Data-room operators need a lockable, perforated front door for 42-unit server cabinets. The servers draw their cooling air through it, up to 10 kW per cabinet at a 15 °C rise, and it keeps passers-by away from them. Cabinets stand side by side in rows, so the door must open while both neighbours are shut. One technician must be able to take an open door off without tools while the servers run, but nobody may lift off a shut one. Customers decide on site which side it hangs on. They tie sensor cables inside it, and some replace the handle with their own electronic one.

The cabinet's steel uprights are 35 mm wide and 1.5 mm thick, open behind their inner edge at mid-height, with tapped M5 holes in pairs 50 mm apart on the front and a tapped M5 earthing hole on the inner side near the top. Use is indoors.

We build sheet-metal enclosures. We shear, laser-cut, stamp, punch, fold, roll form, weld and paint. Suppliers provide machined parts, castings, extrusions, mouldings, rubber, springs, plating and hardware.

| Item | Target or limit |
|---|---|
| Volume | 10,000 a year |
| Cabinet pitch in the row | 600 mm, fixed |
| Door height | 1,951 mm, fixed |
| Handle cut-out | 25 × 150 mm, trade size |
| Reach in front of the uprights, handle included | at most 65 mm |
| Mass | at most 12 kg |
| Free opening for air | at least 0.5 m² |
| Air openings | no 5 mm rod passes |
| Opening angle | at least 105° |
| Pull or sideways push at the handle's end | 100 N |
| Push at the handle against the open stop | 100 N; still closes and locks |
| Downward load on the open door's free edge | 200 N |
| Resistance, door to cabinet | at most 0.1 Ω |
| Factory cost | at most €60 |

## Design

## What the row and the loads ask for

At a pitch of 600 I make the leaf 598 wide, which leaves 2 mm between neighbouring doors. That gap governs the hinges.

Cooling air is 10,000 / (1.2 × 1,005 × 15) = 0.55 m³/s. Through 0.5 m² that is 1.1 m/s, which is gentle. The hard part is leaving enough metal.

The worst structural case is the open stop. With 100 N at the handle, 558 mm from the hinge axis, the hinges see 56 N m, or 28 N m each. The 200 N on the free edge plus the leaf's weight gives about 147 N m. Over hinges 1,271 mm apart that is only 116 N sideways at each.

## The main choices

| Question | Chosen | Alternative | Why it loses |
|---|---|---|---|
| Leaf | thin panel between two box stiles | one folded sheet | 1.2 mm sheet is thicker than the 1 mm webs to be punched; 0.8 mm throughout weakens the edges |
| Air openings | slots 3.1 × 19.4 mm | each slot split in four by 1 mm webs | free area falls to about 0.49 m² |
| Hinge axis | 7.5 mm behind the face | at the leaf's rear, 35 mm back | the front corner swings 22 mm past the edge, into the neighbour |
| Handle | lever lying in a recess | fixed projecting handle | only 21 mm is left in front of the face, too little for fingers behind a grip |
| Latching | one cam at mid-height | cam plus rods to top and bottom | rods, guides and fitting time work against €60 |

## Air through a sheet that is mostly holes

The panel has 105 upright columns at 4.1 mm, with slots 3.1 mm wide at a pitch of 21.1 mm. The open share is (3.1/4.1) × (19.4/21.1) = 69.5%, and the 9,607 openings add up to 0.57 m². The sheet is 0.8 mm, thinner than its 1 mm webs, so they can be punched. Alternate columns are staggered.

A flat sheet this open would be limp. I bow it to a radius of 1,350 mm, about 17 mm deep over 430 mm, which gives it depth against bending along its height. The crown stays level with the stiles.

## A leaf held at two hinges and one cam

With no latch at the corners, the leaf must resist twist. Each stile is 79 × 35 mm in 1.2 mm steel, rolled with a 0.2 mm seam. Laser stitches, 25 mm in every 75 but unbroken beside the hinges, join the seam to the panel's flange and close the box. A closed section of this size is roughly a thousand times stiffer in torsion than an open one, less what the gaps between stitches give away.

The end rails carry the stop load across the leaf. Each sees 50 N × 494 mm = 25 N m where the panel meets the hinge stile. The rail's web must pass through there in one piece, so the stile wall and panel flange are stepped down for it. The web is 14 mm deep with a 15 mm rear flange, a section modulus of about 72 mm³. That gives nearly 350 MPa, so the rails are S355; mild steel would yield. S355 itself has only 3% in hand; 2 mm rails would see about 260 MPa.

## Opening beside a door 2 mm away

The pins stand 15 mm in from the edge and 7.5 mm behind the face. The rounded front corner then swings 0.6 mm past the edge and leaves 1.4 mm. At 120° the leaf clears its neighbour by nearly 5 mm.

The frame halves reach the pins on cranked arms through notches in the stile. A tongue in each notch lies 2 mm under the arm, so a shut leaf rises only 2 mm. Once open, the leaf lifts off its pins. The upper pin engages 26 mm and the lower 18 mm, so the technician finds one at a time.

At 120° a wing on the door half meets a step on the frame half, about 10.8 mm from the axis. Each contact takes 28 / 0.0108 = 2.6 kN, which is why the pins are hardened. For the leaf upside down, each notch has room for the arm on either side of its tongue, and the screw holes and earth stud are repeated.

## A handle that lies down

The lever lies in a housing that fits the 25 × 150 cut-out. The key frees a catch, a spring throws the lever out to 40°, and a quarter turn moves the cam from behind the upright. Closed, the cam draws the leaf 1 mm into two rubber buffers. At 100 N, acting 20 mm off the spindle, the cam bar sees about 63 MPa at its square hole.

Turning the lever hard against its stop puts 10 N m on a lug at 9 mm radius, or 1.1 kN. An O-ring's friction holds the spindle where it is left.

## Earth past the paint

Paint and loose pins make a poor earth path. A copper lead runs from a welded stud, masked during coating, to the upright. A push-on pair lets it part by hand.

## Materials and processes at 10,000 a year

| Piece | Material | Process | What it asks of the shape |
|---|---|---|---|
| Panel | DC01, 0.8 mm | turret punch with cluster tool, roll, flange | even pitches, plain borders |
| Stiles | DC01, 1.2 mm | punch in coil, roll form, cut off | one section, all holes cut flat |
| End rails | S355, 1.5 mm | progressive die | bend reliefs, pilot holes |
| Housing | PA6-GF30 | injection mould | even walls, draft |
| Lever, spindle, stop washer, hinge halves | zinc | die cast; drill and tap where needed | draft, cored thick places |
| Cam; clamp bracket; catch | S235; DC01; S355 | press tools, zinc plate | rounded corners |
| Hinge pins | 23MnB4 | cold head, harden, temper, plate | collar under two wire diameters |
| Ejector spring | stainless 301 | wire former | two plain legs |

About 39 km of stile a year justifies roll tooling over folding. The wafer lock, pivot pin, O-ring, clips, screws, buffers, studs and terminals are bought.

## Order of assembly

1. Weld the earth studs, panel, stiles and end rails; powder coat the leaf.
2. Fit the lock, spring and spindle to the lever, lay it in the housing and fix the catch from behind.
3. Put the handle in from the front; add bracket, stop washer and cam through the stile's rear window.
4. Pass the door hinge halves through their notches, push them up 41 mm and screw them on. Add the buffers and lead.
5. Pin and clip the frame halves, screw them to the cabinet, hang the leaf and join the lead.

## Check against the brief

| Target | Verdict |
|---|---|
| Pitch 600, height 1,951 | met: 598 × 1,951 mm |
| Cut-out 25 × 150 | met: cut 25 × 150 mm, for customers' own handles too |
| Sensor cables tied inside | met: eight 70 × 8 mm tie slots in each stile |
| Reach at most 65 mm | met: 44 to the leaf's face + 11 to the lock's = 55 mm |
| Mass at most 12 kg | met: stiles 7.4 + panel 2.2 + rails 0.6 + hardware 0.5 = about 10.7 kg |
| Air at least 0.5 m² | met: 0.57 m² |
| No 5 mm rod | met: slots 3.1 mm wide |
| Opening at least 105° | met: 120°, neighbours shut |
| Off without tools, only when open | met: over 26 mm of lift when open, 2 mm when shut |
| Either side | met; hinge halves, handle, cam and lead are refitted with tools, and the stop washer goes on a quarter turn round |
| 100 N at the handle's end | to be tested; the lever sees roughly 200 MPa and zinc yields at about 220, so its 2 mm walls must first be thickened |
| 100 N against the stop | to be tested once rails and rear wall are strengthened; as drawn, I expect about 2 mm of permanent set at the handle |
| 200 N on the free edge | to be tested; the long pin sees 116 × 28 / 21.2 = 153 MPa |
| At most 0.1 Ω | to be tested; the copper itself is under 2 mΩ |
| At most €60 | not costed; rolled stiles, long slots, one cam and a bought lock serve it, but prices and shop times must be summed before release |

These weak spots stay open:
- The long slots leave the panel soft: a 50 N thumb may push it in 15 to 20 mm, to be tested. A 1 mm web across each slot's middle would stiffen it and leave 0.54 m².
- The locked leaf's free corners rely on its stiffness alone; how far a hand can prise them is to be worked out, and may call for rods.
- The stop load brings the rails close to yield and bends the stile's thin rear wall at the hinge screws. The rails must go to 2 mm, and the wall needs backing plates there.
- The lever must be pressed home and locked by key; it does not slam shut. The buyer has yet to say if that will do.

design.py (build123d, millimetres) builds the pieces and their assembly, and ends with product, the parts list, where each made piece names the folder of its shop programs. Its other words: bodies: what moves as one, the first standing still; joins: how the copies of a body hold; joints: a tree, each at 0 in the pose drawn; after: joints that move first; holds_by: the pair that keeps a setting, or hand, or load; lifts_off: kept on by its weight, or free to be pulled out; stops: copies that meet at the end of a range; springs: their two ends; cables: drawn only; order: each copy with the way it comes from, and how far; show: about six seconds of the product at work; stands: false if it is held, hung or bolted down; mounted: what a wall, door or bench holds; hosted: borne by the machine named in part_of; part_of: the larger machine; yearly: how many are made in a year; spec: the ratings, loads, sizes and flows of such a product; turn: leaves its place by turning; tools: tool points with their payload. Part 1 of 2:

FILE: design.py
"""Perforated front door of a 42U, 600 mm server cabinet, with a keyed swing handle and lift-off hinges."""

from math import asin, atan2, cos, degrees, hypot, radians, sin, tan

from build123d import *


# Leaf. Its face is y = 0; a stile's x runs inward from the leaf's edge, its z from mid-height.
CABINET_W, REVEAL = 600, 1  # bayed cabinets leave two reveals between their doors
WIDTH, HEIGHT, DEPTH = CABINET_W - 2 * REVEAL, 1951, 35
STILE_W, VALLEY, SLOPE, SHOULDER_R = 79, 18, 50, 20
SHOULDER_X = STILE_W - VALLEY / tan(radians(SLOPE))
SHEET, BEND_R, SEAM = 1.2, 2.5, 0.2  # each stile is a box, stitched shut along its inner rear corner
FOLD, REAR_W = BEND_R + SHEET, STILE_W - SHEET - SEAM
SLOT_L, SLOT_W, SLOT_X, SLOT_Z = 70, 8, 22, (160, 290, 420, 795)  # cable tie slots
WINDOW_X, WINDOW_W, WINDOW_H, CUT_R = 8, 54, 180, 2  # the rear wall is open behind the handle
RAIL_NOTCH_Y, RAIL_NOTCH_H = 26, 16  # the inner walls are cut back for the end rails
RAIL_STEP_Y, RAIL_STEP_H = 19.5, 2  # and stepped down as far as the valley, so that each rail's web runs through unslit
RAIL_CUTS = ((RAIL_NOTCH_Y, RAIL_NOTCH_H), (RAIL_STEP_Y, RAIL_STEP_H))
CABINET_GAP, UPRIGHT_W, CABINET_LIP = 9, 35, 1.5  # to the cabinet's upright, its width, and the lip that the cam takes

# Panel: staggered holes in upright columns, 69% open
PANEL_W = WIDTH - 2 * STILE_W
BOW_R, BOW_LAND, PANEL_R = 1350, 1, 4
COLUMNS, COLUMN_PITCH, HOLE_W = 105, 4.1, 3.1
ROWS, PITCH, HOLE_L = 91, 21.1, 19.4
END_HOLE_L = 6.5  # every second column begins and ends with a short hole, which serrates the field's edge
PANEL_T = 0.8  # thin enough to punch the webs
PANEL_FOLD = PANEL_R + PANEL_T
BOW_HALF = asin((PANEL_W / 2 - PANEL_FOLD) / hypot(BOW_R - PANEL_FOLD, BOW_LAND)) - atan2(BOW_LAND, BOW_R - PANEL_FOLD)
COLUMN_ANGLE, PATCH_ROWS = degrees(COLUMN_PITCH / BOW_R), 10
END_HOLE_Z = (ROWS * PITCH - HOLE_L + END_HOLE_L) / 2

# End rails
RAIL_T, RAIL_L, RAIL_FLANGE, RAIL_R, RAIL_GAP, EDGE_BREAK = 1.5, WIDTH - 8, 15, 2.5, 0.3, 0.25
TAB_W, TAB_RELIEF, TAB_ANGLES = 20, 2, range(-6, 7, 3)  # degrees along the bow; their reliefs keep off the web's shallow ends
TAB_ROOT = RAIL_T + RAIL_R + 1
PILOT_D, PILOT_X, PILOT_Y = 6, 272, 16

# Castings, mouldings and M5 screws
DRAFT, CAST_R, ROOT_R = 1, 0.4, 1.5
M5, M5_L, M5_CLEAR, M5_HEAD_D, M5_SUNK_D = 5, 12, 5.5, 9.5, 11.2

# Lift-off hinges, in plan about their pins
HINGE_X, HINGE_Y, HINGE_Z, SWING = 15, 7.5, HEIGHT / 2 - 340, 120  # the pin lies close behind the face, so that the leaf clears the next door in a row
KNUCKLE_R, KNUCKLE_H, SOCKET_D, FUNNEL_D = 5.5, 18, 6.2, 8
STOP_ANGLE, STOP_FROM, STOP_TO, WING_T = 47, 8, 13.5, 6  # the stop faces' bearing and radii, and the door half's wing at its tip
ARM_X, ARM_T, ARM_H, NECK_ANGLE, ELBOW_R = 10, 7, 32, 35, 8  # frame half: its arm is cranked round the stile's front corner
FOOT_W, FOOT_L, FOOT_T, FOOT_SCREW_X, FOOT_SCREWS = 32, 66, 5, 12.5, 50
FOOT_X, FOOT_BACK = UPRIGHT_W - HINGE_X - FOOT_W, DEPTH + CABINET_GAP - HINGE_Y
FOOT_SEAT = FOOT_BACK - FOOT_T + (FOOT_SCREWS - M5_SUNK_D) / 2 * tan(radians(DRAFT))
POST_H, BLOCK_H, TAIL_H, BLOCK_T, BOSS_W, BOSS_H = 47, 34, 11, 3, 10.5, 11  # door half: it spans the stile, and loads it next to both corners
BLOCK_SCREW_X, BLOCK_SCREWS, TAIL_SCREW_X, BLOCK_BACK = -4.5, 18, 43, DEPTH - SHEET - HINGE_Y
HINGE_PIN_D, COLLAR_D, COLLAR_T, NOSE_D, NOSE_L = 6, 10, 2, 3.2, 4
PIN_SHORT, PIN_LONG, PIN_TAIL, PIN_PLAY = 18, 26, 2.5, 0.3  # the long pin is uppermost, and is found first when the leaf is hung
CLIP_GROOVE_D, CLIP_GROOVE_W, CLIP_D, CLIP_T = 5, 0.75, 11, 0.7  # DIN 6799 5
GROOVE_Z, BLOCK_RISE = -KNUCKLE_H - PIN_PLAY, KNUCKLE_H / 2 + COLLAR_T + POST_H / 2

# The stile's notch at each hinge. The arm lies in its upper half, over a tongue that keeps the shut leaf from being lifted.
NOTCH_Y, NOTCH_X, NOTCH_PLAY, KEEP_X, KEEP_H = 7.5, 34, 2, 22, 8
NOTCH_H, ARM_RISE = KEEP_H + 2 * ARM_H + 4 * NOTCH_PLAY, (KEEP_H + ARM_H) / 2 + NOTCH_PLAY
ENTRY_X, ENTRY_H = 65, TAIL_H + 2  # the door half goes in through the notch, its tail through this slot, and is pushed up to its screws by its post
ENTRY_Z = (NOTCH_H - POST_H) / 2 - 1
UNHANG, LIFT_OFF, SIDESTEP = 90, PIN_LONG + 4, 6.5  # opened so far, the leaf is lifted and drawn off past the notch's front edge

# The handle's pieces have x to the right, y up and z out of the leaf's face.
# Handle housing
HANDLE_X, SPINDLE_Y, LOCK_Y = 25, 50, -48
HOUSING_W, HOUSING_L, HOUSING_H = 36, 162, 8
TOP_W, TOP_L, EDGE_H = 28, 130, 2.5
WELL_D, WELL_FLARE, RECESS_PLAY = 24, 8, 0.6

# The housing's back
CUTOUT_W, CUTOUT_L, CUTOUT_PLAY = 25, 150, 0.6  # the trade's cut-out for swing handles
HOUSING_WALL, FLOOR_Z, END_CORE_W, END_CORE_L = 2.4, 1.5, 21.4, 23
GROOVE_X, GROOVE_W, GROOVE_L, GROOVE_H = 14.8, 1.8, 146, 3.4
BOSS_D, BOSS_L, BOSS_FOOT_H = 21.6, 18.5, 3
SEAL_CORD, SEAL_GROOVE_D, SEAL_GROOVE_H, SEAL_LEAD = 2, 17.2, 2.7, 0.5  # O-ring 14 x 2, squeezed 20%
POCKET_W, POCKET_UP, POCKET_DOWN = 19.2, 14.5, 6
POCKET_DEPTH, POCKET_DRAFT, ACCESS_D = 14.5, 3, 10
SCREW_BOSS_D, SCREW_BOSS_H, SCREW_PILOT_D = 9, 12.5, 3.4  # for tapping screws 4.2

# Lever, about the spindle's axis
LEVER_W, LEVER_REACH, LEVER_FACE, LEVER_EDGE_R = 21, 115, 10.5, 2.5

# The lever's back, spindle, stop washer and ejector spring
LEVER_BACK, LEVER_WALL, LEVER_SKIN, HEAD_HOLLOW = 2.5, 2, 1.7, 13.9
PIVOT_Y, PIVOT_Z, LIFT, TURN = 2, 5.5, 40, 90
PIVOT_D, PIVOT_L, PIVOT_BORE_D = 3, 20, 3.2  # ISO 8750 coiled pin: it springs into the lever's drilled hole, and is free in the fork
EAR_R, EAR_T, EAR_SLOPES, FORK_GAP = 3, 2.4, (45, 88), 8.4
FLANGE_D, FLANGE_T, FLANGE_Z = 21, 2.5, 2.2
SHANK_D, SHANK_DRAFT, SHANK_PLAY, END_PLAY = 14, 0.5, 0.25, 0.4
FLANGE_SEAT, SHOULDER_Z = FLANGE_Z - FLANGE_T, -BOSS_L - END_PLAY
SPINDLE_CORE_D, SPINDLE_CORE_H = 7.5, 16
SQUARE, SQUARE_L, SQUARE_HOLE = 8, 6, 8.15  # the trade's 8 mm drive square
STOP_D, STOP_T, STOP_H, STOP_BORE = 22, 2.5, 5, 14.6
WIRE, COIL_R, COIL_PITCH, COILS = 1, 2.25, 1.05, 6.5
LEGS, SPLAY, PRELOAD = 11, 3, 70

# Cam and clamp bracket
CAM_T, CAM_W, CAM_HOLES, CAM_R, CAM_ROOT = 4, 20, 40, 4, 12
TONGUE_W, TONGUE_REACH, RAMP_L, RAMP = 16, 4, 17, 8
CAM_Z, CAM_WASHER_T = SHOULDER_Z - STOP_T, 1.2
CAM_DRAW = 1  # the tongue draws the leaf this far into its buffers
CAM_RISE = DEPTH + CABINET_GAP + CABINET_LIP - CAM_DRAW + CAM_Z
BRACKET_W, BRACKET_L, BRACKET_T = 32, 68, 1.5
BRACKET_Y, BRACKET_SCREWS, BRACKET_HOLE_D = 4, 52, 4.8
CLAMP_GAP = 0.3  # the bracket's legs reach the stile before its web meets the bosses
BRACKET_H = SCREW_BOSS_H - SHEET + BRACKET_T + CLAMP_GAP

# Wafer lock
BEZEL_D, BEZEL_T, BEZEL_SEAT, PLUG_D, KEYWAY = 17, 1.5, 9.5, 9, (1.8, 7)

# The lock's body and catch
LOCK_D, LOCK_FLATS, LOCK_PLAY, LOCK_END = 12, 10.6, 0.2, -7  # M12 x 1 with two flats
NUT_AF, NUT_T, TAIL, TAIL_THREAD, KEY_TURN = 14, 3, 5, 6.5, 90
CATCH_W, CATCH_REACH, CATCH_T = 11, 12, 2.5
CATCH_Z, CATCH_PLAY, CATCH_WASHER_T = -7.5, 0.15, 0.8

# Earth leads: they hang inboard of the upright, clear of the closing gap
EARTH_X, EARTH_Z, EARTH_THREAD_L, TOOTHED_T = 50, HEIGHT / 2 - 60, 8, 0.6
STUD_FLANGE_D, STUD_FLANGE_T = 12, 2  # a stud stands on the outside of the hinge stile at each end, so that the leaf can be hung either way up
LEAD_D, LEAD_SPAN, LEAD_Y, BARREL_Z = 3.5, 200, 15, 2.25
LEAD_LOOP = 45  # the leaf's lead is 150 long between its terminals: its slack lies in a loop, which the opening leaf draws out
RING_T, RING_L, PUSH_ON_L = 0.8, 20, 20

BASE = (Align.CENTER, Align.CENTER, Align.MIN)
TOP = (Align.CENTER, Align.CENTER, Align.MAX)
FROM_LEFT = (Align.MIN, Align.CENTER)
REAR = Plane.XZ.offset(-DEPTH)


def both(value):
    return (-value, value)


def roots(part, z):
    """The inside corners that a part has at height z."""
    level = part.edges().filter_by(Plane.XY).filter_by_position(Axis.Z, z - 0.01, z + 0.01)
    return level.filter_by(lambda edge: edge.is_interior)


def stile_blank():
    """The rolled section that both stiles share."""
    with BuildPart() as stile:
        with BuildSketch():
            with BuildLine():
                FilletPolyline((STILE_W, DEPTH), (0, DEPTH), (0, 0), (SHOULDER_X, 0), (STILE_W, VALLEY), (STILE_W, DEPTH - SHEET),
                               radius=[FOLD, FOLD, SHOULDER_R + SHEET, FOLD])
                Line((STILE_W, DEPTH - SHEET), (STILE_W, DEPTH))
            make_face()
            offset(amount=-SHEET, mode=Mode.SUBTRACT)
            with Locations((REAR_W, DEPTH)):
                Rectangle(SEAM, 4 * SHEET, align=FROM_LEFT, mode=Mode.SUBTRACT)
        extrude(amount=HEIGHT / 2, both=True)
        with BuildSketch(REAR):
            with Locations([(SLOT_X, z) for at in SLOT_Z for z in both(at)]):
                SlotOverall(SLOT_L, SLOT_W, rotation=90)
        extrude(amount=SHEET, mode=Mode.SUBTRACT)
        with Locations([(STILE_W, DEPTH, z) for z in both(HEIGHT / 2)]):
            for y, height in RAIL_CUTS:
                Box(2 * SHEET + SEAM, 2 * (DEPTH - y), 2 * height, mode=Mode.SUBTRACT)
    return stile.part


def block_screws():
    """The door half's screws, across and up from its pin."""
    return [(BLOCK_SCREW_X, z) for z in both(BLOCK_SCREWS / 2)] + [(TAIL_SCREW_X, 0)]


def rear_holes():
    """Hinge screws, twice over, so that the leaf can be hung either way up."""
    return [(HINGE_X + x, at + rise + z) for at in both(HINGE_Z) for rise in both(ARM_RISE + BLOCK_RISE) for x, z in block_screws()]


def make_hinge_stile():
    with BuildPart() as stile:
        add(stile_blank())
        with BuildSketch(Plane.YZ):
            with Locations([(NOTCH_Y, z) for z in both(HINGE_Z)]):
                RectangleRounded(DEPTH, NOTCH_H, CUT_R, align=FROM_LEFT)
        extrude(amount=SHEET, mode=Mode.SUBTRACT)
        with BuildSketch(REAR) as notches:
            with Locations([(0, z) for z in both(HINGE_Z)]):
                Rectangle(2 * NOTCH_X, NOTCH_H)
                with GridLocations(0, 2 * ENTRY_Z, 1, 2):
                    Rectangle(ENTRY_X, ENTRY_H, align=FROM_LEFT)
                with Locations((KEEP_X, 0)):
                    Rectangle(NOTCH_X, KEEP_H, align=FROM_LEFT, mode=Mode.SUBTRACT)
            fillet(notches.vertices(), CUT_R)
        extrude(amount=FOLD, mode=Mode.SUBTRACT)
        with BuildSketch(REAR):
            with Locations(rear_holes()):
                Circle(M5_CLEAR / 2)
        extrude(amount=SHEET, mode=Mode.SUBTRACT)
    return stile.part


def make_lock_stile():
    with BuildPart() as stile:
        add(stile_blank())
        with BuildSketch(Plane.XZ):
            with Locations((HANDLE_X, 0)):
                RectangleRounded(CUTOUT_W, CUTOUT_L, CUT_R / 2)
        extrude(amount=-SHEET, mode=Mode.SUBTRACT)
        with BuildSketch(REAR):
            with Locations((WINDOW_X, 0)):
                RectangleRounded(WINDOW_W, WINDOW_H, CUT_R, align=FROM_LEFT)
        extrude(amount=SHEET, mode=Mode.SUBTRACT)
    return stile.part


def panel_column(staggered):
    """The skin of one upright strip of the bow with its column of holes, about the bow's axis, in short patches."""
    rows = ROWS - 1 if staggered else ROWS
    with BuildPart() as column:
        with BuildSketch(Plane.YZ.rotated((0, 0, -COLUMN_ANGLE / 2))):
            with Locations((-BOW_R, 0)):
                Rectangle(PANEL_T, HEIGHT, align=FROM_LEFT)
        revolve(revolution_arc=COLUMN_ANGLE)
        with BuildSketch(Plane.XZ.offset(BOW_R)):
            with GridLocations(0, PITCH, 1, rows):
                Rectangle(HOLE_W, HOLE_L)
            if staggered:
                with GridLocations(0, 2 * END_HOLE_Z, 1, 2):
                    Rectangle(HOLE_W, END_HOLE_L)
        extrude(amount=2 * PANEL_T, both=True, mode=Mode.SUBTRACT)
    with BuildSketch(*[Plane.XY.offset((row - rows / 2) * PITCH) for row in range(0, rows + 1, PATCH_ROWS)]) as levels:
        Rectangle(PANEL_W, 3 * BOW_R)
    return Shell(column.faces().sort_by(Axis.X)[1:-1]).split(levels.sketch, Keep.ALL)[0]


def panel_side():
    """The plain right border and its flange, which is cut back for the end rails."""
    field = COLUMNS * COLUMN_ANGLE / 2
    with BuildPart() as side:
        with BuildSketch():
            with BuildLine():
                bow = CenterArc((0, BOW_R), BOW_R, field - 90, degrees(BOW_HALF) - field)
                land = PolarLine(bow @ 1, BOW_LAND, degrees(BOW_HALF))
                bend = JernArc(land @ 1, land % 1, PANEL_FOLD, 90 - degrees(BOW_HALF))
                Line(bend @ 1, ((bend @ 1).X, DEPTH))
                offset(amount=PANEL_T, side=Side.LEFT)
            make_face()
        extrude(amount=HEIGHT / 2, both=True)
        with Locations([(PANEL_W / 2, DEPTH, z) for z in both(HEIGHT / 2)]):
            for y, height in RAIL_CUTS:
                Box(2 * PANEL_R, 2 * (DEPTH - y), 2 * height, mode=Mode.SUBTRACT)
    return side.part


def make_panel():
    """The columns, patterned along the bow between the two sides and knitted into one sheet."""
    columns = [panel_column(staggered) for staggered in (False, True)]
    side = Shell(panel_side().faces().sort_by(Axis.X)[1:])
    field = [Pos(0, BOW_R) * Rot(Z=(i - COLUMNS // 2) * COLUMN_ANGLE) * columns[i % 2] for i in range(COLUMNS)]
    return Solid(Shell([side, Rot(Y=180) * side, *field]))


def tab_places():
    return [Pos(0, BOW_R) * Rot(Z=angle) * Pos(0, PANEL_T - BOW_R) for angle in TAB_ANGLES]


def rail_plan():
    """The rail's flat web: it fills the bow and caps both stiles."""
    inset, lining, rear = SHEET + RAIL_GAP, PANEL_T + RAIL_GAP, DEPTH - SHEET - TAB_ROOT
    edge, wall, toe, neck = WIDTH / 2 - inset, PANEL_W / 2 + inset, PANEL_W / 2 - PANEL_FOLD, RAIL_STEP_Y + RAIL_GAP
    shoulder = WIDTH / 2 - SHOULDER_X + inset * tan(radians(SLOPE / 2))
    with BuildSketch() as plan:
        Polygon((0, 0), (toe, 0), (toe, VALLEY), (toe + PANEL_R - lining, neck), (wall, neck),
                (wall, inset + (shoulder - wall) * tan(radians(SLOPE))), (shoulder, inset), (edge, inset), (edge, rear), (0, rear), align=None)
        fillet(plan.vertices().sort_by_distance((shoulder, inset))[0], SHOULDER_R)
        with BuildSketch(mode=Mode.SUBTRACT):
            Rectangle(PANEL_W, 2 * neck)
            with Locations((0, BOW_R)):
                Circle(BOW_R - lining, mode=Mode.SUBTRACT)
        fillet([plan.vertices().sort_by_distance(at)[0] for at in ((edge, inset), (wall, VALLEY))], BEND_R)
        mirror(about=Plane.YZ)
        with Locations(tab_places()):
            Rectangle(TAB_W + 2 * TAB_RELIEF, 2 * TAB_ROOT, mode=Mode.SUBTRACT)
    return plan.sketch


def rail_flange(length):
    """A flange folded down from the rail's web, its outer face on y = 0."""
    with BuildPart() as flange:
        with BuildSketch(Plane.YZ):
            with BuildLine():
                FilletPolyline((0, -RAIL_FLANGE), (0, 0), (TAB_ROOT + RAIL_T, 0), radius=RAIL_R + RAIL_T)
                offset(amount=RAIL_T, side=Side.RIGHT)
            make_face()
        extrude(amount=length / 2, both=True)
        chamfer(flange.edges().group_by(Axis.Z)[0], EDGE_BREAK)
    return flange.part


def make_end_rail():
    with BuildPart() as rail:
        extrude(rail_plan(), RAIL_T, dir=(0, 0, -1))
        with Locations([(x, PILOT_Y) for x in both(PILOT_X)]):
            Hole(PILOT_D / 2)
        chamfer(rail.edges().filter_by(Plane.XY), EDGE_BREAK)
        with Locations(tab_places()):
            add(rail_flange(TAB_W))
        with Locations(Pos(0, DEPTH - SHEET) * Rot(Z=180)):
            add(rail_flange(RAIL_L))
    return rail.part


def polar(radius, angle):
    return (radius * cos(radians(angle)), radius * sin(radians(angle)))


def drafted(plan, height):
    """A plan drawn up and down from the parting at z = 0."""
    with BuildPart() as prism:
        extrude(plan, height / 2, dir=(0, 0, 1), taper=DRAFT)
        mirror(about=Plane.XY)
    return prism.part


def frame_hinge_casting():
    """A foot, and a cranked arm that is stepped down round the knuckle. The step's flank is the stop."""
    throat, outer = polar(ARM_X / cos(radians(STOP_ANGLE)), STOP_ANGLE), ARM_X + ARM_T
    chin = polar(KNUCKLE_R, NECK_ANGLE - 90)
    elbow = (outer, chin[1] + (outer - chin[0]) * tan(radians(NECK_ANGLE)))
    with BuildSketch() as arm:
        Polygon((0, 0), chin, elbow, (outer, FOOT_BACK), (ARM_X, FOOT_BACK), throat, align=None)
        Circle(KNUCKLE_R)
        fillet(arm.vertices().sort_by_distance(elbow)[0], ELBOW_R)
        fillet([arm.vertices().sort_by_distance(at)[0] for at in (throat, polar(KNUCKLE_R, STOP_ANGLE))], 1)
    with BuildSketch() as foot:
        with Locations((FOOT_X, FOOT_BACK)):
            RectangleRounded(FOOT_W, 2 * FOOT_T, 1, align=FROM_LEFT)
    with BuildPart() as hinge:
        add([drafted(arm.sketch, ARM_H), drafted(foot.sketch, FOOT_L)])
        split(bisect_by=Plane.XZ.offset(-FOOT_BACK))
        root = hinge.edges().filter_by_position(Axis.Y, FOOT_BACK - FOOT_T, FOOT_SEAT).filter_by_position(Axis.X, ARM_X, outer)
        fillet(root.filter_by(lambda edge: edge.is_interior), ROOT_R)
        with Locations(Pos(Z=KNUCKLE_H / 2), Rot(X=180) * Pos(Z=KNUCKLE_H / 2)):
            Cone(STOP_FROM, STOP_FROM + ARM_H * tan(radians(2 * DRAFT)), ARM_H, align=BASE, mode=Mode.SUBTRACT)
    return hinge.part


def make_frame_hinge():
    with BuildPart() as hinge:
        add(frame_hinge_casting())
        Hole(SOCKET_D / 2)
        with Locations(Plane.XZ.offset(-FOOT_SEAT)):  # for ISO 10642 M5
            with Locations([(FOOT_SCREW_X, z) for z in both(FOOT_SCREWS / 2)]):
                CounterSinkHole(M5_CLEAR / 2, M5_SUNK_D / 2, counter_sink_angle=90)
    return hinge.part


def boss_core():
    with BuildPart() as core:
        with BuildSketch(Plane.XZ.offset(-BLOCK_BACK)):
            with Locations((BLOCK_SCREW_X, 0)):
                RectangleRounded(BOSS_W - 5, BLOCK_SCREWS - BOSS_W, 1.5)
        extrude(amount=BOSS_H - BLOCK_T, taper=2 * DRAFT)
        fillet(core.edges().group_by(Axis.Y)[0], CAST_R)
    return core.part

def door_hinge_casting():
    """A post with the socket and the stop wing, on a bracket that reaches across the stile's rear wall."""
    side, front, seat = polar(STOP_TO, STOP_ANGLE + SWING)[0], BLOCK_BACK - BOSS_H, BLOCK_BACK + 1
    lean = BLOCK_RISE * tan(radians(DRAFT))  # what both halves' draft takes from the stop faces
    root, tip = [(Rot(Z=STOP_ANGLE + SWING) * Pos(r, -lean)).position for r in (0, STOP_TO)]
    with BuildSketch() as post:
        Polygon(polar(KNUCKLE_R, STOP_ANGLE + SWING + 90), (root.X, root.Y), (tip.X, tip.Y), (tip.X, tip.Y - WING_T), align=None)
        Circle(KNUCKLE_R)
        fillet([post.vertices().sort_by_distance(at)[0] for at in (polar(KNUCKLE_R, STOP_ANGLE + SWING), (tip.X, tip.Y - WING_T))], ROOT_R)
    with BuildSketch() as block:
        Polygon((tip.X, 0), (side + BLOCK_T, 0), (side + BLOCK_T, front), (BLOCK_SCREW_X + BOSS_W / 2, front),
                (BLOCK_SCREW_X + BOSS_W / 2, seat), (side + BLOCK_T + 1, seat), (tip.X, BLOCK_BACK - BLOCK_T), align=None)
        fillet(block.vertices().filter_by_position(Axis.Y, front, front), ROOT_R)
    with BuildSketch() as tail:
        with Locations((0, BLOCK_BACK)):
            Rectangle(TAIL_SCREW_X, 2 * BLOCK_T, align=FROM_LEFT)
        with Locations((TAIL_SCREW_X, BLOCK_BACK)):
            RectangleRounded(BOSS_W, 2 * BOSS_H, 1)
        fillet(tail.vertices().sort_by_distance((TAIL_SCREW_X - BOSS_W / 2, BLOCK_BACK - BLOCK_T))[0], ROOT_R)
    with BuildSketch() as web:
        Polygon((side + 1, 0), (0, 1 - KNUCKLE_R), (TAIL_SCREW_X, BLOCK_BACK - BOSS_H / 2), (TAIL_SCREW_X, BLOCK_BACK - 1),
                (BLOCK_SCREW_X, BLOCK_BACK - 1), (side + 1, front), align=None)
    with BuildPart() as hinge:
        add([drafted(plan.sketch, height) for plan, height in ((post, POST_H), (block, BLOCK_H), (tail, TAIL_H), (web, BLOCK_T))])
        split(bisect_by=Plane.XZ.offset(-BLOCK_BACK))
        fillet(roots(hinge, BLOCK_T / 2) + roots(hinge, -BLOCK_T / 2), 2 * CAST_R)
        add(boss_core(), mode=Mode.SUBTRACT)
    return hinge.part


def make_door_hinge():
    with BuildPart() as hinge:
        add(door_hinge_casting())
        with Locations(Pos(Z=POST_H / 2), Rot(X=180) * Pos(Z=POST_H / 2)):
            CounterSinkHole(SOCKET_D / 2, FUNNEL_D / 2, POST_H / 2, counter_sink_angle=90)
        with Locations(Plane.XZ.offset(-BLOCK_BACK)):
            with Locations(block_screws()):
                Cylinder(M5 / 2, BOSS_H + 1, align=BASE, mode=Mode.SUBTRACT)
    return hinge.part


def pin_outline(reach):
    """Radius and height, from the collar's underside: chamfered tail, collar and pointed nose."""
    r, end, tip = HINGE_PIN_D / 2, GROOVE_Z - CLIP_GROOVE_W - PIN_TAIL, COLLAR_T + reach
    return [(0, end), (r - 0.5, end), (r, end + 0.5), (r, 0), (COLLAR_D / 2, 0), (COLLAR_D / 2, COLLAR_T), (r, COLLAR_T),
            (r, tip - NOSE_L), (NOSE_D / 2, tip), (0, tip)]


def make_hinge_pin(reach):
    with BuildPart() as pin:
        with BuildSketch(Plane.XZ):
            Polygon(*pin_outline(reach), align=None)
            with Locations((CLIP_GROOVE_D / 2, GROOVE_Z)):
                Rectangle(HINGE_PIN_D, CLIP_GROOVE_W, align=(Align.MIN, Align.MAX), mode=Mode.SUBTRACT)
        revolve()
    return pin.part


def lever_outline(width):
    with BuildSketch() as outline:
        with Locations((0, -LEVER_REACH / 2)):
            SlotCenterToCenter(LEVER_REACH, width, rotation=90)
    return outline.sketch


def pocket_outline(wall):
    with BuildSketch() as outline:
        with Locations((0, LOCK_Y + POCKET_UP + wall)):
            Rectangle(POCKET_W + 2 * wall, POCKET_UP + POCKET_DOWN + POCKET_W / 2 + 2 * wall, align=(Align.CENTER, Align.MAX))
        fillet(outline.vertices().group_by(Axis.Y)[0], POCKET_W / 2 + wall - 0.5)
        fillet(outline.vertices().group_by(Axis.Y)[-1], 1.5 + wall)
    return outline.sketch


def housing_wells():
    """The spindle's stepped bore and the lock pocket, both open to the front."""
    with BuildPart() as wells:
        with Locations((0, SPINDLE_Y, FLOOR_Z)):
            Cylinder(FLANGE_D / 2 + SHANK_PLAY, FLOOR_Z - FLANGE_SEAT, align=TOP)
        with Locations((0, SPINDLE_Y, FLANGE_SEAT)):
            Cylinder(SEAL_GROOVE_D / 2, SEAL_GROOVE_H, align=TOP)
            Cone(SEAL_GROOVE_D / 2, SEAL_GROOVE_D / 2 + SEAL_LEAD, SEAL_LEAD, align=TOP)
        with BuildSketch(Plane.XY.offset(FLANGE_SEAT)):
            with Locations((0, SPINDLE_Y)):
                Circle((SHANK_D + SHANK_PLAY) / 2)
        extrude(amount=STOP_H - BOSS_L - FLANGE_SEAT, taper=SHANK_DRAFT)
        with BuildSketch(Plane.XY.offset(FLOOR_Z)):
            add(pocket_outline(0))
        extrude(amount=-FLOOR_Z - POCKET_DEPTH, taper=POCKET_DRAFT)
    return wells.part


def housing_flange():
    """What stands proud of the stile: a low edge, bevelled sides and sloping ends."""
    with BuildPart() as flange:
        with BuildSketch():
            RectangleRounded(HOUSING_W, HOUSING_L, 1.5)
        extrude(amount=EDGE_H, taper=DRAFT)
        with BuildSketch(Plane.XY.offset(HOUSING_H)) as top:
            RectangleRounded(TOP_W, TOP_L, 1.5)
        loft([flange.faces().sort_by(Axis.Z)[-1], top.sketch.face()], ruled=True)
    return flange.part


def housing_coring():
    """A pocket above the well and a groove on each side keep the flange's walls even."""
    with BuildPart() as coring:
        with BuildSketch(Plane.XY.offset(-SHEET)) as pocket:
            with Locations((0, SPINDLE_Y)):
                Rectangle(END_CORE_W, END_CORE_L, align=(Align.CENTER, Align.MIN))
                Circle(WELL_D / 2 + HOUSING_WALL, mode=Mode.SUBTRACT)
            fillet(pocket.vertices(), 1)
        extrude(amount=HOUSING_H, taper=DRAFT)
        add(Pos(Z=-HOUSING_WALL) * housing_flange(), mode=Mode.INTERSECT)
        with BuildSketch():
            with Locations([(x, 0) for x in both(GROOVE_X)]):
                SlotOverall(GROOVE_L, GROOVE_W, rotation=90)
        extrude(amount=GROOVE_H, taper=2 * DRAFT)
    return coring.part


def bracket_screws():
    return [(0, BRACKET_Y + y) for y in both(BRACKET_SCREWS / 2)]


def make_housing():
    with BuildPart() as housing:
        add(housing_flange())
        with BuildSketch():
            RectangleRounded(CUTOUT_W - CUTOUT_PLAY, CUTOUT_L - CUTOUT_PLAY, 1)
        extrude(amount=-SHEET)
        with BuildSketch():
            with Locations(bracket_screws()):
                Circle(SCREW_BOSS_D / 2)
        extrude(amount=-SCREW_BOSS_H, taper=DRAFT)
        fillet(roots(housing, -SHEET), 2 * CAST_R)
        with Locations((0, SPINDLE_Y)):
            Cylinder(WELL_D / 2, BOSS_FOOT_H, align=TOP)
        with BuildSketch():
            with Locations((0, SPINDLE_Y)):
                Circle(BOSS_D / 2)
        extrude(amount=-BOSS_L, taper=DRAFT)
        with BuildSketch():
            add(pocket_outline(HOUSING_WALL))
        extrude(amount=-POCKET_DEPTH - HOUSING_WALL, taper=POCKET_DRAFT)
        # the lever's recess, with a round well in which its head turns
        floor = Plane(origin=(0, SPINDLE_Y, FLOOR_Z))
        with BuildSketch(floor):
            add(lever_outline(LEVER_W + 2 * RECESS_PLAY))
        extrude(amount=HOUSING_H, taper=-DRAFT, mode=Mode.SUBTRACT)
        with BuildSketch(floor):
            Circle(WELL_D / 2)
        extrude(amount=HOUSING_H, taper=-WELL_FLARE, mode=Mode.SUBTRACT)
        fillet(roots(housing, FLOOR_Z) + roots(housing, -BOSS_FOOT_H), 2 * CAST_R)
        add([housing_wells(), housing_coring()], mode=Mode.SUBTRACT)
        with BuildSketch(Plane.XY.offset(-SCREW_BOSS_H)):
            with Locations(bracket_screws()):
                Circle(SCREW_PILOT_D / 2)
        extrude(amount=SCREW_BOSS_H - 0.2, taper=SHANK_DRAFT, mode=Mode.SUBTRACT)
        # the step in which the stop washer's lug runs, and the bore's end, drafted from behind
        with BuildSketch(Plane(origin=(0, SPINDLE_Y, -BOSS_L))):
            Circle((SHANK_D + SHANK_PLAY) / 2)
            Rectangle(WELL_D, WELL_D, align=(Align.CENTER, Align.MIN))
        extrude(amount=STOP_H, taper=DRAFT, mode=Mode.SUBTRACT)
        # the window behind whose edge the catch hooks, and the way in for the catch's screw
        with BuildSketch(Plane.XY.offset(-POCKET_DEPTH - HOUSING_WALL)):
            with Locations((-POCKET_W / 2 + 1.5, LOCK_Y - CATCH_W / 2 - 1)):
                Rectangle(3 * HOUSING_WALL, CATCH_W / 2 + POCKET_UP - 1, align=(Align.MAX, Align.MIN))
        extrude(amount=POCKET_DEPTH + HOUSING_WALL + CATCH_Z + CATCH_PLAY, taper=POCKET_DRAFT, mode=Mode.SUBTRACT)
        with Locations((0, LOCK_Y)):
            Hole(ACCESS_D / 2)
    return housing.part


def lock_section(play=0):
    with BuildSketch() as section:
        Circle((LOCK_D + play) / 2)
        Rectangle(LOCK_FLATS + play, 2 * LOCK_D, mode=Mode.INTERSECT)
    return section.sketch


def heel_relief():
    """What is cut from behind the lever's head: the heel that is left lands on the spindle's flange at full lift."""
    corner = PIVOT_Y + (PIVOT_Z - FLANGE_Z - (PIVOT_Z - LEVER_BACK) * cos(radians(LIFT))) / sin(radians(LIFT))
    with BuildPart() as relief:
        with BuildSketch(Plane.YZ) as side:
            Polygon((-LEVER_W, 0), (LEVER_W / 2 + 1, 0), (LEVER_W / 2 + 1, LEVER_BACK + (LEVER_W / 2 + 1 - corner) * tan(radians(LIFT))),
                    (corner, LEVER_BACK), (-LEVER_W, LEVER_BACK), align=None)
            fillet(side.vertices().sort_by_distance((corner, LEVER_BACK))[0], EAR_R)
        extrude(amount=LEVER_W, both=True)
    return relief.part


def lever_casting():
    lock_y, hollow = LOCK_Y - SPINDLE_Y, LEVER_FACE - LEVER_SKIN - LEVER_BACK
    with BuildPart() as lever:
        with BuildSketch(Plane.XY.offset(LEVER_BACK)):
            add(lever_outline(LEVER_W))
        extrude(amount=LEVER_FACE - LEVER_BACK, taper=DRAFT)
        fillet(lever.edges().group_by(Axis.Z)[-1], LEVER_EDGE_R)
        with BuildSketch(Plane.XY.offset(LEVER_BACK)) as hollows:
            add(lever_outline(LEVER_W - 2 * LEVER_WALL))
            Rectangle(LEVER_W, LEVER_W - LEVER_WALL, mode=Mode.SUBTRACT)  # cheeks that carry the pin
            with Locations((0, lock_y)):  # the seat of the lock's nut
                Circle((LEVER_W - LEVER_WALL) / 2, mode=Mode.SUBTRACT)
            with Locations((0, HEAD_HOLLOW / 2)):
                Rectangle(HEAD_HOLLOW, LEVER_W, align=(Align.CENTER, Align.MAX))
            fillet(hollows.vertices().filter_by(lambda v: v.Y > -LEVER_REACH + 1), 0.7)
        extrude(amount=hollow, taper=2 * DRAFT, mode=Mode.SUBTRACT)
        fillet(roots(lever, LEVER_FACE - LEVER_SKIN), CAST_R)
        add(heel_relief(), mode=Mode.SUBTRACT)
        with Locations((0, lock_y, BEZEL_SEAT)):
            Cylinder((BEZEL_D + LOCK_PLAY) / 2, BEZEL_T, align=BASE, mode=Mode.SUBTRACT)
        extrude(Pos(0, lock_y, BEZEL_SEAT) * lock_section(LOCK_PLAY), -BEZEL_SEAT, taper=-2 * DRAFT, mode=Mode.SUBTRACT)
    return lever.part


def make_lever():
    with BuildPart() as lever:
        add(lever_casting())
        with Locations(Pos(0, PIVOT_Y, PIVOT_Z) * Rot(Y=90)):
            Hole(PIVOT_D / 2)
    return lever.part


def spindle_casting():
    toe, heel = [(EAR_R + (PIVOT_Z - FLANGE_Z) * cos(radians(slope))) / sin(radians(slope)) for slope in EAR_SLOPES]
    with BuildPart() as ears:
        with BuildSketch(Plane.XY.offset(FLANGE_Z)):
            with Locations([(x, PIVOT_Y) for x in both((FORK_GAP + EAR_T) / 2)]):
                Rectangle(EAR_T, FLANGE_D)
        extrude(amount=LEVER_FACE, taper=DRAFT)
        with BuildSketch(Plane.YZ) as side:  # round about the pin, with a buttress under the lever
            with Locations((PIVOT_Y - toe, FLANGE_Z)):
                Triangle(a=toe + heel, B=EAR_SLOPES[0], C=EAR_SLOPES[1], align=Align.MIN)
            fillet(side.vertices().sort_by(Axis.Y)[-1], EAR_R)
        extrude(amount=FLANGE_D, both=True, mode=Mode.INTERSECT)
    with BuildPart() as spindle:
        with BuildSketch(Plane.XY.offset(FLANGE_SEAT)):
            Circle(FLANGE_D / 2)
        extrude(amount=FLANGE_T, taper=DRAFT)
        add(ears.part)
        with BuildSketch(Plane.XY.offset(FLANGE_SEAT)):
            Circle(SHANK_D / 2)
        extrude(amount=SHOULDER_Z - FLANGE_SEAT, taper=SHANK_DRAFT)
        fillet(roots(spindle, FLANGE_Z) + roots(spindle, FLANGE_SEAT), CAST_R)
        with BuildSketch(Plane.XY.offset(SHOULDER_Z)):
            RectangleRounded(SQUARE, SQUARE, 0.8)
        extrude(amount=-SQUARE_L, taper=DRAFT)
        with BuildSketch(Plane.XY.offset(FLANGE_Z)):
            Circle(SPINDLE_CORE_D / 2)
        extrude(amount=-SPINDLE_CORE_H, taper=2 * DRAFT, mode=Mode.SUBTRACT)
    return spindle.part


def make_spindle():
    with BuildPart() as spindle:
        add(spindle_casting())
        with Locations(Pos(0, PIVOT_Y, PIVOT_Z) * Rot(Y=90)):
            Hole(PIVOT_BORE_D / 2)
        with Locations((0, 0, SHOULDER_Z)):
            Hole(M5 / 2)
    return spindle.part


def make_stop_washer():
    with BuildPart() as washer:
        with BuildSketch():  # the lug fills a quarter of the rim, and leaves a quarter of the housing's step to turn in
            Circle(STOP_D / 2)
            Circle(STOP_BORE / 2, mode=Mode.SUBTRACT)
            Rectangle(STOP_D, STOP_D, align=(Align.MAX, Align.MIN), mode=Mode.INTERSECT)
        extrude(amount=STOP_H, taper=DRAFT)
        with BuildSketch():
            Circle(STOP_D / 2)
            RectangleRounded(SQUARE_HOLE, SQUARE_HOLE, 0.6, mode=Mode.SUBTRACT)
        extrude(amount=-STOP_T)
    return washer.part


def spring_path():
    """Both legs point down the lever: the first lies on the spindle's flange, the last under the lever's skin."""
    turns = COILS - 2 * SPLAY / 360
    with BuildLine() as path:
        coil = Helix(COIL_PITCH, turns * COIL_PITCH, COIL_R)
        TangentArc(coil @ 0, coil @ 0 - Vector(0, LEGS), tangent=-(coil % 0))
        TangentArc(coil @ 1, coil @ 1 + Vector(0, -LEGS).rotate(Axis.Z, -2 * SPLAY), tangent=coil % 1)
    return path.wire()


def make_spring():
    path = spring_path()
    with BuildPart() as spring:
        with BuildSketch(Plane(path @ 0, z_dir=path % 0)):
            Circle(WIRE / 2)
        sweep(path=path)
    return spring.part


def cam_bar():
    with BuildSketch() as bar:
        with Locations((0, -CAM_HOLES / 2)):
            RectangleRounded(CAM_W, CAM_HOLES + CAM_W, 4)
            Rectangle(CAM_ROOT, TONGUE_W, align=(Align.MAX, Align.CENTER))
        fillet(bar.vertices().filter_by(lambda v: v.X < 0 and abs(v.Y + CAM_HOLES / 2) < TONGUE_W).group_by(Axis.X)[-1], CAM_T / 2)
        with Locations((0, 0), (0, -CAM_HOLES)):
            RectangleRounded(SQUARE_HOLE, SQUARE_HOLE, 0.6, mode=Mode.SUBTRACT)
    return bar.sketch


def make_cam():
    """The tongue folds back over the bar to lie behind the upright's lip; its long ramp leads it in as it turns."""
    riser = -CAM_ROOT - CAM_R - CAM_T
    tip = (TONGUE_REACH + RAMP_L * cos(radians(RAMP)), -CAM_RISE - CAM_T - RAMP_L * sin(radians(RAMP)))
    with BuildPart() as cam:
        extrude(cam_bar(), CAM_T, dir=(0, 0, -1))
        with BuildSketch(Plane.XZ.offset(CAM_HOLES / 2)):
            with BuildLine():
                FilletPolyline((0, 0), (riser, 0), (riser, -CAM_RISE - CAM_T), (TONGUE_REACH, -CAM_RISE - CAM_T), tip,
                               radius=[CAM_R + CAM_T, CAM_R + CAM_T, CAM_R])
                offset(amount=CAM_T, side=Side.LEFT)
            make_face()
        extrude(amount=TONGUE_W / 2, both=True)
    return cam.part


def make_bracket():
    with BuildPart() as bracket:
        with BuildSketch(Plane.XZ):
            with BuildLine():
                FilletPolyline((-BRACKET_W / 2, BRACKET_H), (-BRACKET_W / 2, 0), (BRACKET_W / 2, 0), (BRACKET_W / 2, BRACKET_H), radius=2 * BRACKET_T)
                offset(amount=BRACKET_T, side=Side.LEFT)
            make_face()
        extrude(amount=BRACKET_L / 2, both=True)
        with GridLocations(0, BRACKET_SCREWS / 2, 1, 3):
            Hole(BRACKET_HOLE_D / 2)
    return bracket.part


def make_catch():
    with BuildPart() as catch:
        with BuildSketch() as plan:
            Circle(CATCH_REACH)
            Rectangle(2 * CATCH_REACH, CATCH_W, align=(Align.MAX, Align.CENTER), mode=Mode.INTERSECT)
            fillet(plan.vertices().group_by(Axis.X)[0], 2)
            Circle(CATCH_W / 2)
            RectangleRounded(TAIL + 0.1, TAIL + 0.1, 0.5, mode=Mode.SUBTRACT)
        extrude(amount=-CATCH_T)
    return catch.part


# Bought parts


def make_lock_shell():
    with BuildPart() as shell:
        with Locations((0, 0, BEZEL_SEAT)):
            Cylinder(BEZEL_D / 2, BEZEL_T, align=BASE)
        chamfer(shell.edges().sort_by(Axis.Z)[-1], 0.5)
        extrude(Pos(Z=BEZEL_SEAT) * lock_section(), LOCK_END - BEZEL_SEAT)
        Hole((PLUG_D + 0.1) / 2)
    return shell.part


def make_lock_plug():
    face = BEZEL_SEAT + BEZEL_T
    with BuildPart() as plug:
        with Locations((0, 0, face)):
            Cylinder(PLUG_D / 2, face - CATCH_Z, align=TOP)
            Box(*KEYWAY, 8, align=TOP, mode=Mode.SUBTRACT)
        with BuildSketch(Plane.XY.offset(CATCH_Z)):
            RectangleRounded(TAIL, TAIL, 0.6)
        extrude(amount=0.2 - CATCH_T)
        with Locations((0, 0, CATCH_Z)):
            Hole(3 / 2, TAIL_THREAD)
    return plug.part


def make_nut(d, across_flats, thickness):
    with BuildPart() as nut:
        with BuildSketch():
            RegularPolygon(across_flats / 2, 6, major_radius=False, rotation=30)
            Circle(d / 2, mode=Mode.SUBTRACT)
        extrude(amount=thickness)
    return nut.part


def make_screw(d, length, head_d, head_h, key):
    """Button or pan head."""
    with BuildPart() as screw:
        Cylinder(head_d / 2, head_h, align=BASE)
        fillet(screw.edges().sort_by(Axis.Z)[-1], 0.7 * head_h)
        Cylinder(d / 2, length, align=TOP)
        with BuildSketch(Plane.XY.offset(head_h)):
            RegularPolygon(key / 2, 6, major_radius=False)
        extrude(amount=-head_h / 2, mode=Mode.SUBTRACT)
    return screw.part


def make_sunk_screw():
    with BuildPart() as screw:
        Cone(M5 / 2, M5_SUNK_D / 2, (M5_SUNK_D - M5) / 2, align=TOP)
        Cylinder(M5 / 2, M5_L, align=TOP)
        with BuildSketch():
            RegularPolygon(1.5, 6, major_radius=False)
        extrude(amount=-2, mode=Mode.SUBTRACT)
    return screw.part


def make_pivot_pin():
    with BuildPart() as pin:
        Cylinder(PIVOT_D / 2, PIVOT_L, align=BASE)
        chamfer(pin.edges().filter_by(GeomType.CIRCLE), 0.2)
        Hole(PIVOT_D / 2 - 0.6)
    return pin.part


def make_clip():
    with BuildPart() as clip:
        with BuildSketch():
            Circle(CLIP_D / 2)
            Circle(CLIP_GROOVE_D / 2, mode=Mode.SUBTRACT)
            Rectangle(CLIP_D, 0.82 * CLIP_GROOVE_D, align=FROM_LEFT, mode=Mode.SUBTRACT)
        extrude(amount=CLIP_T)
    return clip.part


def make_washer(bore, d, thickness):
    with BuildPart() as washer:
        Cylinder(d / 2, thickness, align=BASE)
        Hole(bore / 2)
    return washer.part


def make_seal():
    with BuildPart() as seal:
        Torus((SHANK_D + SEAL_CORD) / 2, SEAL_CORD / 2)
    return seal.part


def make_buffer():
    with BuildPart() as buffer:
        Cone(5, 6, CABINET_GAP, align=TOP)
    return buffer.part


def make_earth_stud():
    with BuildPart() as stud:
        Cylinder(STUD_FLANGE_D / 2, STUD_FLANGE_T, align=TOP)
        Cylinder(M5 / 2, EARTH_THREAD_L, align=BASE)
        chamfer(stud.edges().sort_by(Axis.Z)[-1], 0.5)
    return stud.part


def make_ring_terminal():
    with BuildPart() as ring:
        Cylinder(M5_HEAD_D / 2, RING_T, align=BASE)
        Box(LEAD_D, RING_L, RING_T, align=(Align.CENTER, Align.MAX, Align.MIN))
        with Locations((0, -RING_L, BARREL_Z)):
            Cylinder(BARREL_Z - 0.1, RING_L / 2, rotation=(-90, 0, 0), align=BASE)
        Hole(5.3 / 2)
    return ring.part


def make_push_on(male):
    """One half of an insulated pair, with a 6.3 x 0.8 tab to IEC 61210."""
    with BuildPart() as half:
        Box(9, 5, PUSH_ON_L, align=TOP if male else BASE)
        fillet(half.edges().filter_by(Axis.Z), 1.5)
        Box(6.3, 0.8 if male else 0.76, 8, align=BASE, mode=Mode.ADD if male else Mode.SUBTRACT)
    return half.part


# Where things stand in the closed, locked door
MID, LEFT, CABINET_Y = HEIGHT / 2, -WIDTH / 2, DEPTH + CABINET_GAP
FRONT, FLIP = Rot(X=90), Rot(Y=180)
HANDLE = Pos(WIDTH / 2 - HANDLE_X, 0, MID) * FRONT
SPINDLE, LOCK = HANDLE * Pos(0, SPINDLE_Y), HANDLE * Pos(0, LOCK_Y)
PIVOT = SPINDLE * Pos(0, PIVOT_Y, PIVOT_Z) * Rot(Y=90)

SPRING = PIVOT * Rot(Z=SPLAY) * Pos(Z=-COILS * COIL_PITCH / 2)
STATIONS = [Pos(LEFT + HINGE_X, HINGE_Y, MID + z + ARM_RISE) for z in both(HINGE_Z)]
COLLARS = [at * Pos(Z=KNUCKLE_H / 2) for at in STATIONS]
SPARE_EARTH, DOOR_EARTH = [Pos(LEFT + EARTH_X, DEPTH + STUD_FLANGE_T, MID + z) * FRONT * FLIP for z in both(EARTH_Z)]
FRAME_EARTH = Pos(LEFT + UPRIGHT_W, CABINET_Y + LEAD_Y, MID + EARTH_Z - LEAD_SPAN) * Rot(Z=90) * FRONT * Rot(Z=180)
PUSH_ON = Pos(LEFT + EARTH_X, CABINET_Y + LEAD_Y, MID + EARTH_Z - 0.65 * LEAD_SPAN)
LOOP = Pos(0, LEAD_LOOP, PUSH_ON_L + LEAD_LOOP) * PUSH_ON

if __name__ == "__main__":
    rail, frame_hinge, door_hinge, clip, buffer = make_end_rail(), make_frame_hinge(), make_door_hinge(), make_clip(), make_buffer()
    button, sunk, tapping = make_screw(M5, M5_L, M5_HEAD_D, 2.75, 3), make_sunk_screw(), make_screw(4.2, 13, 8, 3.5, 3)
    ring, toothed, stud, nut = make_ring_terminal(), make_washer(5.3, 10, TOOTHED_T), make_earth_stud(), make_nut(M5, 8, 4.7)
    assembly = Compound(children=[
        Pos(0, 0, MID) * make_panel(),  # Panel-1
        Pos(LEFT, 0, MID) * make_hinge_stile(),  # Hinge stile-1
        Pos(-LEFT, 0, MID) * FLIP * make_lock_stile(),  # Lock stile-1
        Pos(0, 0, HEIGHT) * rail,  # End rail-1
        FLIP * rail,  # End rail-2
        HANDLE * make_housing(),  # Handle housing-1
        SPINDLE * make_lever(),  # Lever-1
        SPINDLE * make_spindle(),  # Spindle-1
        PIVOT * Pos(Z=-PIVOT_L / 2) * make_pivot_pin(),  # Pivot pin-1
        SPRING * make_spring(),  # Ejector spring-1
        SPINDLE * Pos(Z=FLANGE_SEAT - SEAL_GROOVE_H / 2) * make_seal(),  # O-ring-1
        SPINDLE * Pos(Z=SHOULDER_Z) * make_stop_washer(),  # Stop washer-1
        SPINDLE * Pos(Z=CAM_Z) * make_cam(),  # Cam-1
        SPINDLE * Pos(Z=CAM_Z - CAM_T) * FLIP * make_washer(5.3, 15, CAM_WASHER_T),  # Cam washer-1
        SPINDLE * Pos(Z=CAM_Z - CAM_T - CAM_WASHER_T) * FLIP * button,  # Cam screw, thread lock-1
        HANDLE * Pos(0, BRACKET_Y, -SHEET - BRACKET_H) * make_bracket(),  # Clamp bracket-1
        *[HANDLE * Pos(x, y, -SHEET - BRACKET_H) * FLIP * tapping for x, y in bracket_screws()],  # Bracket screw
        LOCK * make_lock_shell(),  # Lock shell-1
        LOCK * make_lock_plug(),  # Lock plug-1
        LOCK * Pos(Z=LEVER_BACK - NUT_T) * make_nut(LOCK_D, NUT_AF, NUT_T),  # Lock nut, thread lock-1
        LOCK * Pos(Z=CATCH_Z) * make_catch(),  # Lock catch-1
        LOCK * Pos(Z=CATCH_Z - CATCH_T) * FLIP * make_washer(3.2, 9, CATCH_WASHER_T),  # Catch washer-1
        LOCK * Pos(Z=CATCH_Z - CATCH_T - CATCH_WASHER_T) * FLIP * make_screw(3, 8, 5.6, 2.4, 2),  # Catch screw, thread lock-1
        *[at * frame_hinge for at in STATIONS],  # Frame hinge
        COLLARS[0] * make_hinge_pin(PIN_SHORT),  # Hinge pin-1
        COLLARS[1] * make_hinge_pin(PIN_LONG),  # Long hinge pin-1
        *[at * Pos(Z=GROOVE_Z - CLIP_T) * clip for at in COLLARS],  # Pin clip
        *[at * Pos(FOOT_SCREW_X, FOOT_SEAT, z) * FRONT * sunk for at in STATIONS for z in both(FOOT_SCREWS / 2)],  # Frame screw, thread lock
        *[at * Pos(Z=BLOCK_RISE) * door_hinge for at in STATIONS],  # Door hinge
        *[at * Pos(x, DEPTH - HINGE_Y, BLOCK_RISE + z) * FRONT * FLIP * button for at in STATIONS for x, z in block_screws()],  # Hinge screw, thread lock
        *[Pos(-LEFT - SLOT_X, DEPTH, MID + z) * FRONT * buffer for z in both(HINGE_Z)],  # Buffer
        *[at * stud for at in (DOOR_EARTH, SPARE_EARTH)],  # Earth stud
        *[at * toothed for at in (DOOR_EARTH, FRAME_EARTH)],  # Toothed washer
        *[at * Pos(Z=TOOTHED_T) * ring for at in (DOOR_EARTH, FRAME_EARTH)],  # Earth ring terminal
        DOOR_EARTH * Pos(Z=TOOTHED_T + RING_T) * nut,  # Earth nut-1
        SPARE_EARTH * nut,  # Earth nut-2
        FRAME_EARTH * Pos(Z=TOOTHED_T + RING_T) * make_screw(M5, EARTH_THREAD_L, M5_HEAD_D, 2.75, 3),  # Frame earth screw-1
        PUSH_ON * make_push_on(male=False),  # Earth receptacle-1
        PUSH_ON * make_push_on(male=True),  # Earth tab-1
    ])


def point(place, x=0, y=0, z=0):
    return list((place * Pos(x, y, z)).position)


def copies(name, count):
    return [f"{name}-{i + 1}" for i in range(count)]


def made(folder, material, finish):
    return {"folder": folder, "material": material, "finish": finish}


def put(names, way, travel):
    return {"put": [names] if isinstance(names, str) else names, "from": way, "travel": travel}


WHITE, BLACK, WAFER_LOCK = "#eceeee paint", "#2c2c2e paint", "wafer cam lock M12x1, with two keys"
AHEAD, BEHIND, UP, DOWN = [0, -1, 0], [0, 1, 0], [0, 0, 1], [0, 0, -1]
PINS, LEAD_Z = ["Hinge pin-1", "Long hinge pin-1"], TOOTHED_T + BARREL_Z

product = {
    "name": "Perforated rack front door, 42U x 600",
    "yearly": 10000,
    "part_of": "server cabinet",
    "pieces": {
        "Panel": made("panel", "steel DC01", WHITE),
        "Hinge stile": made("hinge_stile", "steel DC01", WHITE),
        "Lock stile": made("lock_stile", "steel DC01", WHITE),
        "End rail": made("end_rail", "structural steel S355", WHITE),
        "Handle housing": made("housing", "PA6-GF30", "#28282a plastic"),
        "Lever": made("lever", "zinc", BLACK),
        "Spindle": made("spindle", "zinc", "zinc"),
        "Stop washer": made("stop_washer", "zinc", "zinc"),
        "Ejector spring": made("spring", "stainless spring steel 301", "stainless steel"),
        "Cam": made("cam", "mild steel S235", "zinc steel"),
        "Clamp bracket": made("bracket", "steel DC01", "zinc steel"),
        "Lock catch": made("catch", "structural steel S355", "zinc steel"),
        "Frame hinge": made("frame_hinge", "zinc", "zinc"),
        "Door hinge": made("door_hinge", "zinc", "zinc"),
        "Hinge pin": made("hinge_pin", "bolt steel 23MnB4", "zinc steel"),
        "Long hinge pin": made("long_hinge_pin", "bolt steel 23MnB4", "zinc steel"),
        # the keys come loose with the lock and are not drawn
        "Lock shell": {"bought": WAFER_LOCK, "material": "zinc", "finish": "chrome",
                       "threads": [{"male": True, "d": LOCK_D, "pitch": 1, "from": [0, 0, BEZEL_SEAT - 2], "to": [0, 0, LOCK_END]}]},
        "Lock plug": {"bought": WAFER_LOCK, "material": "zinc", "finish": "chrome",
                      "threads": [{"male": False, "d": 3, "pitch": 0.5, "from": [0, 0, CATCH_Z - CATCH_T + 0.2], "to": [0, 0, CATCH_Z + TAIL_THREAD]}]},
        "Lock nut, thread lock": {"bought": "panel nut M12x1, 14 across flats", "material": "steel", "finish": "zinc steel",
                                  "threads": [{"male": False, "d": LOCK_D, "pitch": 1, "from": [0, 0, 0], "to": [0, 0, NUT_T]}]},
        "Pivot pin": {"bought": "ISO8750 3x20 coiled spring pin", "material": "stainless steel 420", "finish": "stainless steel"},
        "Pin clip": {"bought": "DIN6799 5"},
        "O-ring": {"bought": "ORING 14x2", "material": "rubber NBR"},
        "Cam washer": {"bought": "ISO7093 M5 large washer", "material": "steel", "finish": "zinc steel"},
        "Catch washer": {"bought": "ISO7093 M3 large washer", "material": "steel", "finish": "zinc steel"},
        "Cam screw, thread lock": {"bought": "ISO7380 M5x12"},
        "Hinge screw, thread lock": {"bought": "ISO7380 M5x12"},
        "Earth nut": {"bought": "ISO4032 M5"},
        "Frame earth screw": {"bought": "ISO7380 M5x8", "hosted": True},
        "Frame screw, thread lock": {"bought": "ISO10642 M5x12", "hosted": True},
        "Bracket screw": {"bought": "TAPPING 4.2x13"},
        "Catch screw, thread lock": {"bought": "ISO7045 M3x8"},
        "Buffer": {"bought": "FOOT 12x9"},
        "Earth stud": {"bought": "flanged earthing weld stud M5x8", "material": "mild steel S235", "finish": "copper",
                       "threads": [{"male": True, "d": M5, "pitch": 0.8, "from": [0, 0, 0], "to": [0, 0, EARTH_THREAD_L]}]},
        "Toothed washer": {"bought": "DIN6797 M5 toothed washer", "material": "steel", "finish": "zinc steel"},
        "Earth ring terminal": {"bought": "ring terminal M5, 2.5 mm2", "material": "copper", "finish": "tin"},
        "Earth receptacle": {"bought": "insulated push-on receptacle 6.3, 2.5 mm2", "material": "brass", "finish": "blue plastic", "grams": 1},
        "Earth tab": {"bought": "insulated push-on tab 6.3, 2.5 mm2", "material": "brass", "finish": "blue plastic", "grams": 1},
    },
    "bodies": {
        # the receptacle hangs on the leaf's lead and comes away with it; while it is plugged in, it counts with the frame
        "frame": [*copies("Frame hinge", 2), *PINS, *copies("Pin clip", 2), *copies("Frame screw, thread lock", 4),
                  "Toothed washer-2", "Earth ring terminal-2", "Frame earth screw-1", "Earth receptacle-1", "Earth tab-1"],
        "leaf": ["Panel-1", "Hinge stile-1", "Lock stile-1", *copies("End rail", 2), "Handle housing-1", "O-ring-1", "Clamp bracket-1",
                 *copies("Bracket screw", 2), *copies("Door hinge", 2), *copies("Hinge screw, thread lock", 6), *copies("Buffer", 2),
                 *copies("Earth stud", 2), "Toothed washer-1", "Earth ring terminal-1", *copies("Earth nut", 2)],
        "spindle": ["Spindle-1", "Ejector spring-1", "Stop washer-1", "Cam-1", "Cam washer-1", "Cam screw, thread lock-1"],
        "lever": ["Lever-1", "Pivot pin-1", "Lock shell-1", "Lock nut, thread lock-1"],
        "plug": ["Lock plug-1", "Lock catch-1", "Catch washer-1", "Catch screw, thread lock-1"],
    },
